**Background**

Film crews and exhibition fitters often need a small light where no stand can go. In offices and shops the only fixing overhead is the grid of the suspended ceiling. We need a ceiling scissor clamp: a hand-operated clamp that grips a grid bar from below and carries a standard 5/8 inch lighting pin (baby pin). We expect to sell 20,000 a year.

**Goals**

- Goes on and comes off by hand, without tools. Locking or releasing takes two turns at most.
- Stays at the opening it is set to while the user lifts it to the bar.
- Carries a 5 kg light hanging straight down, and 1.5 times that without permanent set.
- Lasts 2,000 fittings, on any bar described below.
- Weighs no more than 100 g, since crews carry them by the dozen.

**Constraints**

- The bars are inverted tees with flanges 23.8 to 25.4 mm wide and 0.5 to 0.8 mm thick. Their rolled edges are 1 to 1.5 mm thick, and the web is up to 3 mm thick.
- Ceiling tiles stay in place, so nothing may stand more than 5 mm above the bar's underside.
- The pin may end no more than 110 mm below the bar's underside.
- The pin fits 5/8 inch sockets: 15.8 to 16.0 mm across, with a neck 11.5 to 12 mm across and 18 to 24 mm long for the socket's thumb screw, and an end collar 7 to 9 mm long.
- Use is indoors and dry, with frequent handling. Every light also hangs on a safety line.
- The maker is a lighting-grip firm with machining, presswork, welding and assembly. Outside suppliers provide castings, mouldings, forgings, fasteners, springs, heat treatment and finishing.

---

**A thin flange with thick edges**

The light is a small load: 5 kg is 50 N, and the proof case is 75 N. The bar is the harder problem. Its flange may be 0.5 mm thick, but whatever hooks over it must first pass an edge of up to 1.5 mm. A hook that clears the edge is then loose on the flange by up to 1 mm. Something has to spring.

I first consider a fixed jaw and a sliding jaw. To release the flange, the sliding jaw must back off by its overlap, say 4 mm, plus 1.6 mm for the range of widths. On a 1 mm thread that is nearly six turns, and the brief allows two. If the jaw slides by hand and the screw only locks it, the turns are fine, but I need a guide as well as a lock. Two crossed blades on one pivot need only the pivot, and the same screw can lock them.

Each blade gets a channel at both ends, on opposite edges, so each blade hooks both sides of the flange. The channels are 26.5 mm between walls, 1.1 mm more than the widest flange. The lips start 15.5 mm from the pivot and have 5 mm corners. With the blades open 60°, all four lips stand clear of a 25.4 mm lane midway between them. On a 23.8 mm flange the walls stop the blades by about 3° past parallel, and the lips still leave about 5 mm between them for the web. The upper blade's edges slant away at 28° opposite its lips. With straight edges, the lower blade's walls would stop against them at about 0.7° past parallel.

**Which blade springs**

The upper blade lies flat on the bar and stays stiff. Its channel is 3 mm high, and a dimple 1.4 mm deep leaves 1.6 mm, so the thickest edge passes with 0.1 mm to spare. A dimple 0.15 mm low would catch on it, so the upper dimples must be held to 0.1 mm. The lower blade does the gripping. Its dimples end 0.45 mm above the upper blade's face, so they spring up by 0.55 to 1.05 mm over the rolled edges and then press on the flange behind them. The blades lie 1.3 mm apart to give it that room.

I would like all four lips level. The lower dimples would then have to be 2.55 mm deep. With a 3 mm tip, 45° walls and a rounded rim, such a dimple is 9.45 mm across, and the flat of the lip is only 8.15 mm. So I set the lower lips 1.15 mm lower and keep the dimples 1.4 mm deep. The price is that the lower pair carries the working load alone.

Both blades are 0.9 mm C45 strip, hardened to about 44 HRC, where I expect it to yield near 1,250 MPa. I estimate 49 N per millimetre at each lower dimple and 18.3 MPa per newton at the worst notch, both still to be tested. The thickest edge then needs 1.05 × 49 = 51 N and gives 940 MPa. Stress at a given deflection rises with thickness, so 1.2 mm strip would reach about 1,250 MPa, or 1,440 MPa with the dimples 0.15 mm low, and take a set. On the flange itself the pinch is 2 to 17 N a dimple.

The bending gathers around the pivot and at the inner ends of the walls. I therefore give the lower blade a wide, shallow cup, 20 mm across its floor and 0.9 mm deep, and a relief of 1.5 mm radius beside each wall.

**One screw to pivot and lock**

The upper blade has a cup 2.2 mm deep, so the pivot screw's 1.8 mm head sits 0.4 mm below the face that meets the bar. An 8 mm square neck keys the screw to this blade. The bar keeps the blade from turning while the pin is loosened, and friction on the lower cup, helped by the user's hand, while it is tightened. The lower blade turns on the screw's 8 mm round shoulder. The baby pin runs up the M6 thread below and squeezes the cups together.

I could let the pin's screw push up against the bar instead. It would bear on a thin flange, and would no longer press the blades together.

At 2 N m on the pin, with friction of 0.15, the clamping force is 2,000 / (0.16 + 0.47 + 0.94) = about 1,300 N. Taking a low 0.1 where friction has to help, the upper face of the lower cup alone resists 1,300 × 0.1 × 6 mm = 0.8 N m. The underside adds to that. While the pin is being tightened, though, its thread turns the upper blade toward open with 1,300 × (0.16 + 0.47) = 0.8 N m, so the user must hold the blades shut.

Under the lower cup goes a disc spring, DIN 2093 A16, which 1,300 N presses about flat. As the pin backs off, the washer follows it for 0.25 mm and then lands on the screw's staked shoulder, with about 400 N left in the spring. That is a quarter turn. The blades now move by hand but stay where they are put: 400 × 0.1 × 6 mm is 0.24 N m, or 5 N at a blade's end, and a blade weighs 0.2 N. The spring also guards the lock. If the pin slips back 5°, it moves 0.014 mm, and at about 3,600 N/mm that costs only 50 N.

With a plain washer the pin would run on from there, and panning a light could turn it off the screw after about 12 turns. So the washer has a skirt, closed in under a rim at the top of the pin, and the pin stops where the washer does. Backed off with 2 N m, it pulls on the stake with 2,000 / (0.16 + 0.47 + 0.67) = about 1,500 N. With the spring's 400 N, that is some 130 MPa in shear round the stake. The washer's disc alone would dish for good at an estimated 1,700 N, and the skirt stiffens it. With friction of only 0.1 the pull is about 2,200 N, so the disc's thickness has to be worked out together with the skirt before release.

**The pin**

In steel the pin would weigh about 120 g and break the mass limit alone. In 6061-T6 it weighs about 42 g. Drawn 5/8 inch bar, 15.875 mm, is already the socket size. The neck is 12 mm across and 21 mm long, and a 45° cone leads to an 8.5 mm collar. If the thumb screw works loose, it lands on that cone. The screw has 11.7 mm of thread in the pin when tight, and 11.45 mm when the pin is backed off to its stop.

**Making and joining**

At 20,000 clamps a year there are 40,000 blades, each with three embossed hollows and two formed edges. That justifies progressive dies, one for each hand. The strip is formed annealed, then hardened, zinc plated and baked. This asks for one thickness throughout, sloping walls on the hollows and bend radii of at least 1.35 mm. In the upper channel two such bends would leave only 0.3 mm of flat between them, so it is one round fold of 1.5 mm radius.

The screw is cold headed from C10C, thread rolled and zinc plated. It stays soft so that its shoulder can be staked. Welding a stud to the blade would soften the hardened strip around the joint. The pin is turned in two collet set-ups and clear anodised. The washer is turned from C15 bar with its skirt straight, and zinc plated. The disc spring is bought.

Assembly runs downwards from the screw's head:

1. Put the screw through the upper cup.
2. Slide on the lower blade, crossed, until the cups nest.
3. Add the disc spring, its rim toward the cup, and the washer.
4. Press the washer toward the screw's head with 400 N and stake the shoulder over it. Staking to a force takes up the scatter in thickness.
5. Run on the pin until it meets the washer, and close the washer's skirt into the pin's groove with a ring of jaws.

**Against the brief**

- **Bars:** met for 23.8 to 25.4 mm flanges and the 3 mm web, but for rolled edges to 1.5 mm only if the upper dimples come out at most 0.1 mm low. The upper blade's folds meet a 25.4 mm flange about 4° before the blades are parallel, with all four lips already hooked.
- **By hand, without tools:** to be tested. I estimate that closing over the thickest edges takes up to 52 N at each end of the blades, or 60 N with the dimples 0.15 mm low.
- **Two turns:** met. A quarter turn releases the lock, and the pin stops there.
- **Stays as set:** met, with about 5 N of hold at a blade's end.
- **5 kg, and 7.5 kg without set:** to be tested. At 7.5 kg each lower dimple carries 37.5 N, an estimated 690 MPa.
- **2,000 fittings:** to be tested with the lowest dimples. I estimate 2,600 on the thickest edges for dimples that end 0.3 mm above the upper blade, but only 1,300 at 0.15 mm. So they are drawn at 0.45 mm: 0.15 mm low is then 0.3 mm, good for 2,600, but the thinnest flange may go unpinched until a light hangs. The pin's aluminium thread, tightened at every fitting, must last as long or be given a steel insert.
- **Mass:** met, just under 90 g.
- **Height above the bar's underside:** met once shut, at 3.9 mm. To be tested while the lower blade passes a thick edge, when the ends of its lips rise further than its dimples.
- **Drop:** met. The pin ends 98 mm below the bar, and about 0.5 mm lower with 5 kg on the thinnest flange.
- **Pin sizes:** met, at 15.875 mm, with neck and collar as above. The neck is drawn at its 12 mm limit, so its tolerance must lie wholly below that, anodising included.
- **Indoor handling:** met by zinc plating and anodising.

The weak spots come from these choices. Only friction holds the clamp along the bar, an estimated 1 to 7 N, or none on the thinnest flange if the dimples come out high. Dimples at 0.3 mm would pinch 0.15 × 49 = 7 N harder and hold with 4 to 10 N, but might not last. The light must hang under the pin, since I expect the lower blade to begin yielding at about 1 N m across the bar. A 5 kg light 20 mm off centre reaches that, so the stiff upper blade must take over first. It does so after 1.6 − 0.45 = 1.15 mm of spring, at an estimated 1,030 MPa, but at 1,170 MPa if the dimples come out 0.15 mm low, which must be tested with a light off centre. The pin is smooth, and a bare hand may reach only 1 N m, which halves the clamping force. Panning a light can still back it off by the quarter turn that unlocks the blades, so the light's socket should be slackened before panning, and the safety line matters. From there only the washer's skirt and the stake keep the pin on the screw, which must be tested by panning a light hard against them. The unlocking itself stays open: the pin needs a catch that panning can't overcome, and the model has none yet.

design.py (build123d, millimetres) builds the pieces and their assembly, and ends with product, the parts list, where each made piece names the folder of its shop programs. Its other words: bodies: what moves as one, the first standing still; joints: a tree, each at 0 in the pose drawn; after: joints that move first; holds_by: the pair that keeps a setting, or hand, or load; stops: copies that meet at the end of a range; order: each copy with the way it comes from, and how far; show: about six seconds of the product at work; stands: false if it is held, hung or bolted down; mounted: what a wall, door or bench holds; set: formed after fitting; carries: the load of its use; yearly: how many are made in a year; spec: the ratings, loads, sizes and flows of such a product; turn: leaves its place by turning.

FILE: design.py
"""Drop-ceiling scissor clamp: two crossed blades snap on to a T-bar, and the baby pin locks them."""
from math import ceil, radians, tan

from build123d import *


# Blades: length along y, underside on z = 0. They take 15/16 and 1 inch (23.8 to 25.4) ceiling T-bar,
# whose flange is 0.5 to 0.8 thick, and 1 to 1.5 at its rolled edges.
SHEET = 0.9
BEND_R = 1.5 * SHEET
BLADE_L = 95
BLADE_W = 25.4
CHANNEL_W = 26.5  # between the walls
SLANT_Y = 12.5  # where the edge opposite a lip starts to fall away
SLANT_ANGLE = 28
SLANT_R = 20
CORNER_R = 5
LIP_L = 32
LIP_W = 10.4  # from the outside of the wall
UPPER_GAP = 3  # under the lip; its dimple passes the thickest rolled edge
HEM_R = UPPER_GAP / 2  # the upper wall is too low for two bends, and is one round fold
RUNOUT = 2  # beside each wall the edge runs in to the start of the bend
RELIEF_L, RELIEF_X, RELIEF_R = 7, 6, 1.5  # on the lower blade it runs in to a round relief, whose waist springs
DIMPLE_X, DIMPLE_Y = 7.5, 30.5
DIMPLE_D, DIMPLE_H = 3, 1.4  # at the tip, and deep
GRIP_GAP = 0.45  # lower dimples to upper face: the lower blade springs over the rolled edges and pinches the flange
CUP_D = 16  # at the floor
CUP_H = 2.2
FORM_R, ROOT_R = BEND_R, 0.4  # outside and inside the corners of cup and dimples
BLADE_PLAY = 1.3  # between the blades: room for the lower one to spring
LOWER_CUP_D, LOWER_CUP_H = 20, CUP_H - BLADE_PLAY  # wide, so that a long rim takes the bending
LOWER_GAP = BLADE_PLAY + SHEET + GRIP_GAP + DIMPLE_H  # lower lips stand below the upper ones, so that shallow dimples reach

# Pivot screw: origin under the head
HEAD_D, HEAD_H = 15, 1.8
HEAD_R = 0.8
HEAD_DISH_D, HEAD_DISH_H = 4.5, 0.2  # depth
PIVOT_D = 8  # the shoulder that the lower blade turns on
SQUARE_H, SQUARE_R = 0.8, 1  # square neck, PIVOT_D across flats, that keys the screw to the upper blade
PIVOT_HOLE = PIVOT_D + 0.2  # square in the upper blade, round in the lower
STAKE_D, STAKE_H = 9.4, 0.6  # the shoulder's end, staked over the washer
THREAD_D, PITCH = 6, 1  # M6
SCREW_L = 20
THREAD_L = 12.5
SCREW_TIP = 0.6
EDGE_R = 0.2  # under the head

# Disc spring DIN 2093 A16: a cone, drawn as the tight pin presses it flat (1300 N)
SPRING_BORE, SPRING_D, SPRING_T, SPRING_FREE = 8.2, 16, 0.9, 1.25
SPRING_LIFT = 0.25  # it follows the pin so far; then the stake holds it at 400 N, and the blades stay as set

# Washer: underside on z = 0, with a skirt closed in under the pin's rim. It lands on the stake, and so keeps the pin on the screw
WASHER_BORE, WASHER_D, WASHER_H = 8.4, 17.8, 1.6
SKIRT_BORE, SKIRT_T = 16.2, 0.8
SKIRT_END_D = 14  # as closed in

# Baby pin: collar end on z = 0
PIN_D = 15.875  # fits the 5/8 inch (16 mm) socket of a light
PIN_L = 91.5  # top end
NECK_D = 12
COLLAR_L = 8.5
SHOULDER_Z = 31.5
NECK_R = 0.5
PIN_CHAMFER = 0.4
RIM_H, GROOVE_D, GROOVE_H = 1.5, 13.6, 1.2  # at the top end, for the washer's skirt
RECESS_D, RECESS_H = 10, 4  # clears the stake and the thread's run-out
TAP_DEPTH = 18
DRILL_D, DRILL_DEPTH, DRILL_POINT = THREAD_D - PITCH, 21, 118
COUNTERSINK_D = 6.6

# Swing of the lower blade, from parallel
OPEN = 30
OPEN_STOP = 95  # the inner ends of the walls meet; the lips clear a T-bar from 60
SHUT_STOP = -11.5  # the blades meet each other; on a T-bar the walls meet its flange first, by -3

# Worked out
EDGE_X, WALL_X, END_Y = BLADE_W / 2, CHANNEL_W / 2, BLADE_L / 2
LIP_X, LIP_Y = WALL_X + SHEET - LIP_W, END_Y - LIP_L
RELIEF_Y = LIP_Y - RELIEF_L
TIP_X = (END_Y - SLANT_Y) * tan(radians(SLANT_ANGLE)) - EDGE_X
CONE_H = (PIN_D - NECK_D) / 2
DRILL_TIP = DRILL_D / 2 / tan(radians(DRILL_POINT / 2))
PIVOT_L = 2 * SHEET + SPRING_T + SPRING_LIFT + WASHER_H
SPRING_Z = PIN_L + WASHER_H
LOWER_Z = SPRING_Z + SPRING_T + LOWER_CUP_H
UPPER_Z = LOWER_Z + SHEET + BLADE_PLAY
SCREW_Z = UPPER_Z + SHEET - CUP_H
UNLOCK = ceil(360 * SPRING_LIFT / PITCH)


def at(corners, *points):
    """Those vertices or edges that lie at the given points."""
    return [corners.sort_by_distance(point)[0] for point in points]


def emboss(floor_d, depth):
    """A round hollow with walls at 45 degrees, pressed down from sheet whose underside is z = 0."""
    floor, mouth = floor_d / 2, floor_d / 2 + depth
    under = [(0, -depth), (floor, -depth), (mouth, 0), (mouth + FORM_R / 2, 0)]
    over = [(r, z + SHEET) for r, z in under]
    with BuildPart() as hollow:
        with BuildSketch(Plane.XZ) as section:
            Polygon(*under, *reversed(over), align=None)
            fillet(at(section.vertices(), under[1], over[2]), FORM_R)
            fillet(at(section.vertices(), under[2], over[1]), ROOT_R)
        revolve(axis=Axis.Z)
    return hollow.part


def channel(gap, bend_r):
    """The wall and dimpled lip at one end of a blade."""
    top = gap + 2 * SHEET
    with BuildPart() as hook:
        with BuildSketch(Plane.XZ.offset(-END_Y)) as section:
            outside = [(WALL_X + SHEET, 0), (WALL_X + SHEET, top)]
            inside = [(WALL_X, top - SHEET), (WALL_X, SHEET)]
            root = WALL_X - bend_r - SHEET
            Polygon((root, 0), *outside, (LIP_X, top), (LIP_X, top - SHEET), *inside, (root, SHEET), align=None)
            fillet(at(section.vertices(), *outside), bend_r + SHEET)
            fillet(at(section.vertices(), *inside), bend_r)
        extrude(amount=LIP_L)
        fillet(hook.edges().filter_by(Axis.Z).group_by(Axis.X)[0], CORNER_R)
        with Locations((DIMPLE_X, DIMPLE_Y, top - SHEET)):
            Cylinder(DIMPLE_D / 2 + DIMPLE_H + FORM_R / 2, 2 * SHEET, mode=Mode.SUBTRACT)
            add(emboss(DIMPLE_D, DIMPLE_H))
    return hook.part


def blade(gap, bend_r, cup_d, cup_h):
    """A blade whose channels lie at +x +y and at -x -y."""
    fold_x = WALL_X - bend_r
    with BuildPart() as strip:
        with BuildSketch() as outline:
            half = [(EDGE_X, LIP_Y - RUNOUT), (fold_x, LIP_Y), (fold_x, END_Y), (TIP_X, END_Y), (-EDGE_X, SLANT_Y)]
            other = [(-x, -y) for x, y in half]
            Polygon(*half, *other, align=None)
            fillet(at(outline.vertices(), half[0], half[3], other[0], other[3]), CORNER_R)
            fillet(at(outline.vertices(), half[4], other[4]), SLANT_R)
            Circle(cup_d / 2 + cup_h + FORM_R / 2, mode=Mode.SUBTRACT)
        extrude(amount=SHEET)
        add(emboss(cup_d, cup_h))
        with PolarLocations(0, 2):
            add(channel(gap, bend_r))
    return strip.part


def make_upper_blade():
    with BuildPart() as upper:
        add(mirror(blade(UPPER_GAP, HEM_R, CUP_D, CUP_H), Plane.YZ, mode=Mode.PRIVATE))
        with BuildSketch():
            RectangleRounded(PIVOT_HOLE, PIVOT_HOLE, SQUARE_R)
        extrude(amount=-CUP_H, mode=Mode.SUBTRACT)
    return upper.part


def make_lower_blade():
    with BuildPart() as lower:
        add(blade(LOWER_GAP, BEND_R, LOWER_CUP_D, LOWER_CUP_H))
        Hole(PIVOT_HOLE / 2)
        with BuildSketch() as reliefs:
            with PolarLocations(0, 2):
                Polygon((EDGE_X, RELIEF_Y), (EDGE_X, LIP_Y), (RELIEF_X, LIP_Y), align=None)
            fillet(at(reliefs.vertices(), (RELIEF_X, LIP_Y), (-RELIEF_X, -LIP_Y)), RELIEF_R)
        extrude(amount=SHEET, mode=Mode.SUBTRACT)
        fillet(at(lower.edges().filter_by(Axis.Z), (EDGE_X, RELIEF_Y), (-EDGE_X, -RELIEF_Y)), CORNER_R)
    return lower.part


def pivot_screw(end_d, end_h):
    """The screw with that end on its shoulder: plain as headed, or spread as staked."""
    shank, pivot, head, dish = THREAD_D / 2, PIVOT_D / 2, HEAD_D / 2, HEAD_DISH_D / 2
    with BuildPart() as screw:
        with BuildSketch(Plane.XZ) as section:
            Polygon((0, -SCREW_L), (shank, -SCREW_L), (shank, -PIVOT_L), (pivot, -PIVOT_L), (pivot, 0), (head, 0), (head, HEAD_H),
                    (dish, HEAD_H), (dish - HEAD_DISH_H, HEAD_H - HEAD_DISH_H), (0, HEAD_H - HEAD_DISH_H), align=None)
            fillet(at(section.vertices(), (head, HEAD_H)), HEAD_R)
            fillet(at(section.vertices(), (head, 0)), EDGE_R)
            chamfer(at(section.vertices(), (shank, -SCREW_L)), SCREW_TIP)
        revolve(axis=Axis.Z)
        with BuildSketch():
            RectangleRounded(PIVOT_D, PIVOT_D, SQUARE_R)
        extrude(amount=-SQUARE_H)
        fillet(screw.faces().filter_by(Plane.XY).sort_by(Axis.Z)[-3].inner_wires()[0].edges(), EDGE_R)
        with BuildSketch(Plane.XY.offset(-PIVOT_L)):
            Circle(end_d / 2)
        extrude(amount=-end_h)
    return screw.part


def make_pivot_screw():
    return pivot_screw(STAKE_D, STAKE_H)


def ring(bore, outside, height):
    with BuildPart() as disc:
        with BuildSketch():
            Circle(outside / 2)
            Circle(bore / 2, mode=Mode.SUBTRACT)
        extrude(amount=height)
    return disc.part


def make_disc_spring():
    return ring(SPRING_BORE, SPRING_D, SPRING_T)


def make_washer():
    bore, outside, inside, end = WASHER_BORE / 2, WASHER_D / 2, SKIRT_BORE / 2, SKIRT_END_D / 2
    with BuildPart() as washer:
        with BuildSketch(Plane.XZ):
            Polygon((bore, 0), (inside, 0), (inside, -RIM_H), (end, -RIM_H), (end, -RIM_H - SKIRT_T),
                    (outside, -RIM_H - SKIRT_T), (outside, WASHER_H), (bore, WASHER_H), align=None)
        revolve(axis=Axis.Z)
    return washer.part


def make_baby_pin():
    body, neck, groove, rim = PIN_D / 2, NECK_D / 2, GROOVE_D / 2, PIN_L - RIM_H
    with BuildPart() as pin:
        with BuildSketch(Plane.XZ) as section:
            Polygon((0, 0), (body, 0), (body, COLLAR_L), (neck, COLLAR_L + CONE_H), (neck, SHOULDER_Z),
                    (body, SHOULDER_Z), (body, rim - GROOVE_H), (groove, rim - GROOVE_H), (groove, rim), (body, rim),
                    (body, PIN_L), (0, PIN_L), align=None)
            fillet(at(section.vertices(), (neck, COLLAR_L + CONE_H), (neck, SHOULDER_Z)), NECK_R)
            chamfer(at(section.vertices(), (body, 0), (body, SHOULDER_Z), (body, PIN_L)), PIN_CHAMFER)
        revolve(axis=Axis.Z)
        with Locations((0, 0, PIN_L)):
            CounterBoreHole(DRILL_D / 2, RECESS_D / 2, RECESS_H, DRILL_DEPTH)
        with Locations((0, 0, PIN_L - RECESS_H)):
            CounterSinkHole(THREAD_D / 2, COUNTERSINK_D / 2, TAP_DEPTH - RECESS_H, counter_sink_angle=90)
        with Locations((0, 0, PIN_L - DRILL_DEPTH - DRILL_TIP / 2)):
            Cone(0, DRILL_D / 2, DRILL_TIP, mode=Mode.SUBTRACT)
    return pin.part


if __name__ == "__main__":
    assembly = Compound(children=[
        Location((0, 0, UPPER_Z)) * make_upper_blade(),  # Upper blade-1
        Location((0, 0, SCREW_Z)) * make_pivot_screw(),  # Pivot screw-1
        Location((0, 0, LOWER_Z), (0, 0, -OPEN)) * make_lower_blade(),  # Lower blade-1
        Location((0, 0, SPRING_Z)) * make_disc_spring(),  # Disc spring-1
        Location((0, 0, PIN_L)) * make_washer(),  # Washer-1
        Location((0, 0, 0)) * make_baby_pin(),  # Baby pin-1
    ])

product = {
    "name": "Drop-ceiling scissor clamp with 16 mm baby pin",
    "yearly": 20000,
    "pieces": {
        # Annealed C45 strip, hardened to spring temper after forming
        "Upper blade": {"folder": "upper_blade", "material": "steel C45", "finish": "zinc steel"},
        "Lower blade": {"folder": "lower_blade", "material": "steel C45", "finish": "zinc steel"},
        "Pivot screw": {"folder": "pivot_screw", "material": "cold-heading steel C10C", "finish": "zinc steel", "set": True,
                        "threads": [{"male": True, "d": THREAD_D, "pitch": PITCH, "from": [0, 0, THREAD_L - SCREW_L], "to": [0, 0, -SCREW_L]}]},
        "Disc spring": {"bought": f"disc spring DIN 2093 A16, {SPRING_D} x {SPRING_BORE} x {SPRING_T}, free height {SPRING_FREE}",
                        "material": "spring steel", "finish": "zinc steel"},
        "Washer": {"folder": "washer", "material": "steel C15", "finish": "zinc steel", "set": True},
        "Baby pin": {"folder": "baby_pin", "material": "aluminium 6061-T6", "finish": "aluminium",
                     "threads": [{"male": False, "d": THREAD_D, "pitch": PITCH, "from": [0, 0, PIN_L - RECESS_H], "to": [0, 0, PIN_L - TAP_DEPTH]}]},
    },
    "bodies": {"upper": ["Upper blade-1", "Pivot screw-1"], "lower": ["Lower blade-1", "Disc spring-1"], "pin": ["Baby pin-1", "Washer-1"]},
    "joints": [
        # A quarter turn unlocks the blades. There the washer lands on the stake, and its skirt stops the pin.
        {"name": "lock", "type": "screw", "on": "upper", "moves": "pin", "at": [0, 0, PIN_L], "axis": [0, 0, -1],
         "pitch": PITCH, "range": [0, UNLOCK]},
        {"name": "scissor", "type": "hinge", "on": "upper", "moves": "lower", "at": [0, 0, LOWER_Z], "axis": [0, 0, 1],
         "range": [OPEN - OPEN_STOP, OPEN - SHUT_STOP], "after": {"lock": UNLOCK}, "holds_by": ["Disc spring-1", "Washer-1"]},
    ],
    "stops": [
        {"joint": "lock", "at": 0, "between": ["Washer-1", "Disc spring-1"]},
        {"joint": "lock", "at": UNLOCK, "between": ["Washer-1", "Pivot screw-1"]},
        {"joint": "scissor", "at": OPEN - OPEN_STOP, "between": ["Lower blade-1", "Upper blade-1"]},
        {"joint": "scissor", "at": OPEN - SHUT_STOP, "between": ["Lower blade-1", "Upper blade-1"]},
    ],
    "order": [
        {"put": ["Upper blade-1"]},
        {"put": ["Pivot screw-1"], "from": [0, 0, 1], "travel": 25},
        {"put": ["Lower blade-1"], "turn": {"at": [0, 0, LOWER_Z], "axis": [0, 0, 1], "angle": OPEN - 90}, "from": [0, 0, -1], "travel": 30},
        {"put": ["Disc spring-1"], "from": [0, 0, -1], "travel": 25},  # its rim against the lower cup
        {"put": ["Washer-1"], "from": [0, 0, -1], "travel": 25},  # held down with 400 N while the screw is staked
        {"put": ["Baby pin-1"], "from": [0, 0, -1], "travel": 25},  # then the washer's skirt is closed into its groove
    ],
    "show": [
        {"move": {"lock": UNLOCK}, "seconds": 1},
        {"move": {"scissor": -OPEN}, "seconds": 1},
        {"move": {"scissor": OPEN}, "seconds": 1.5},
        {"move": {"lock": 0}, "seconds": 1},
        {"move": {"lock": UNLOCK}, "seconds": 0.7},
        {"move": {"scissor": 0}, "seconds": 0.7},
        {"move": {"lock": 0}, "seconds": 0.6},
    ],
    "stands": False,
    "mounted": ["Upper blade-1", "Lower blade-1"],  # only when shut, and only by the dimples on the T-bar's flange
    "carries": [{"on": ["Baby pin-1"], "newtons": 50}],  # a light of 5 kg
    "spec": {"size": [None, None, 102], "grams": 90,
             "loads": [{"on": "Baby pin-1", "newtons": 50, "way": [0, 0, -1]}, {"joint": "lock", "newton_metres": 2}]},
}
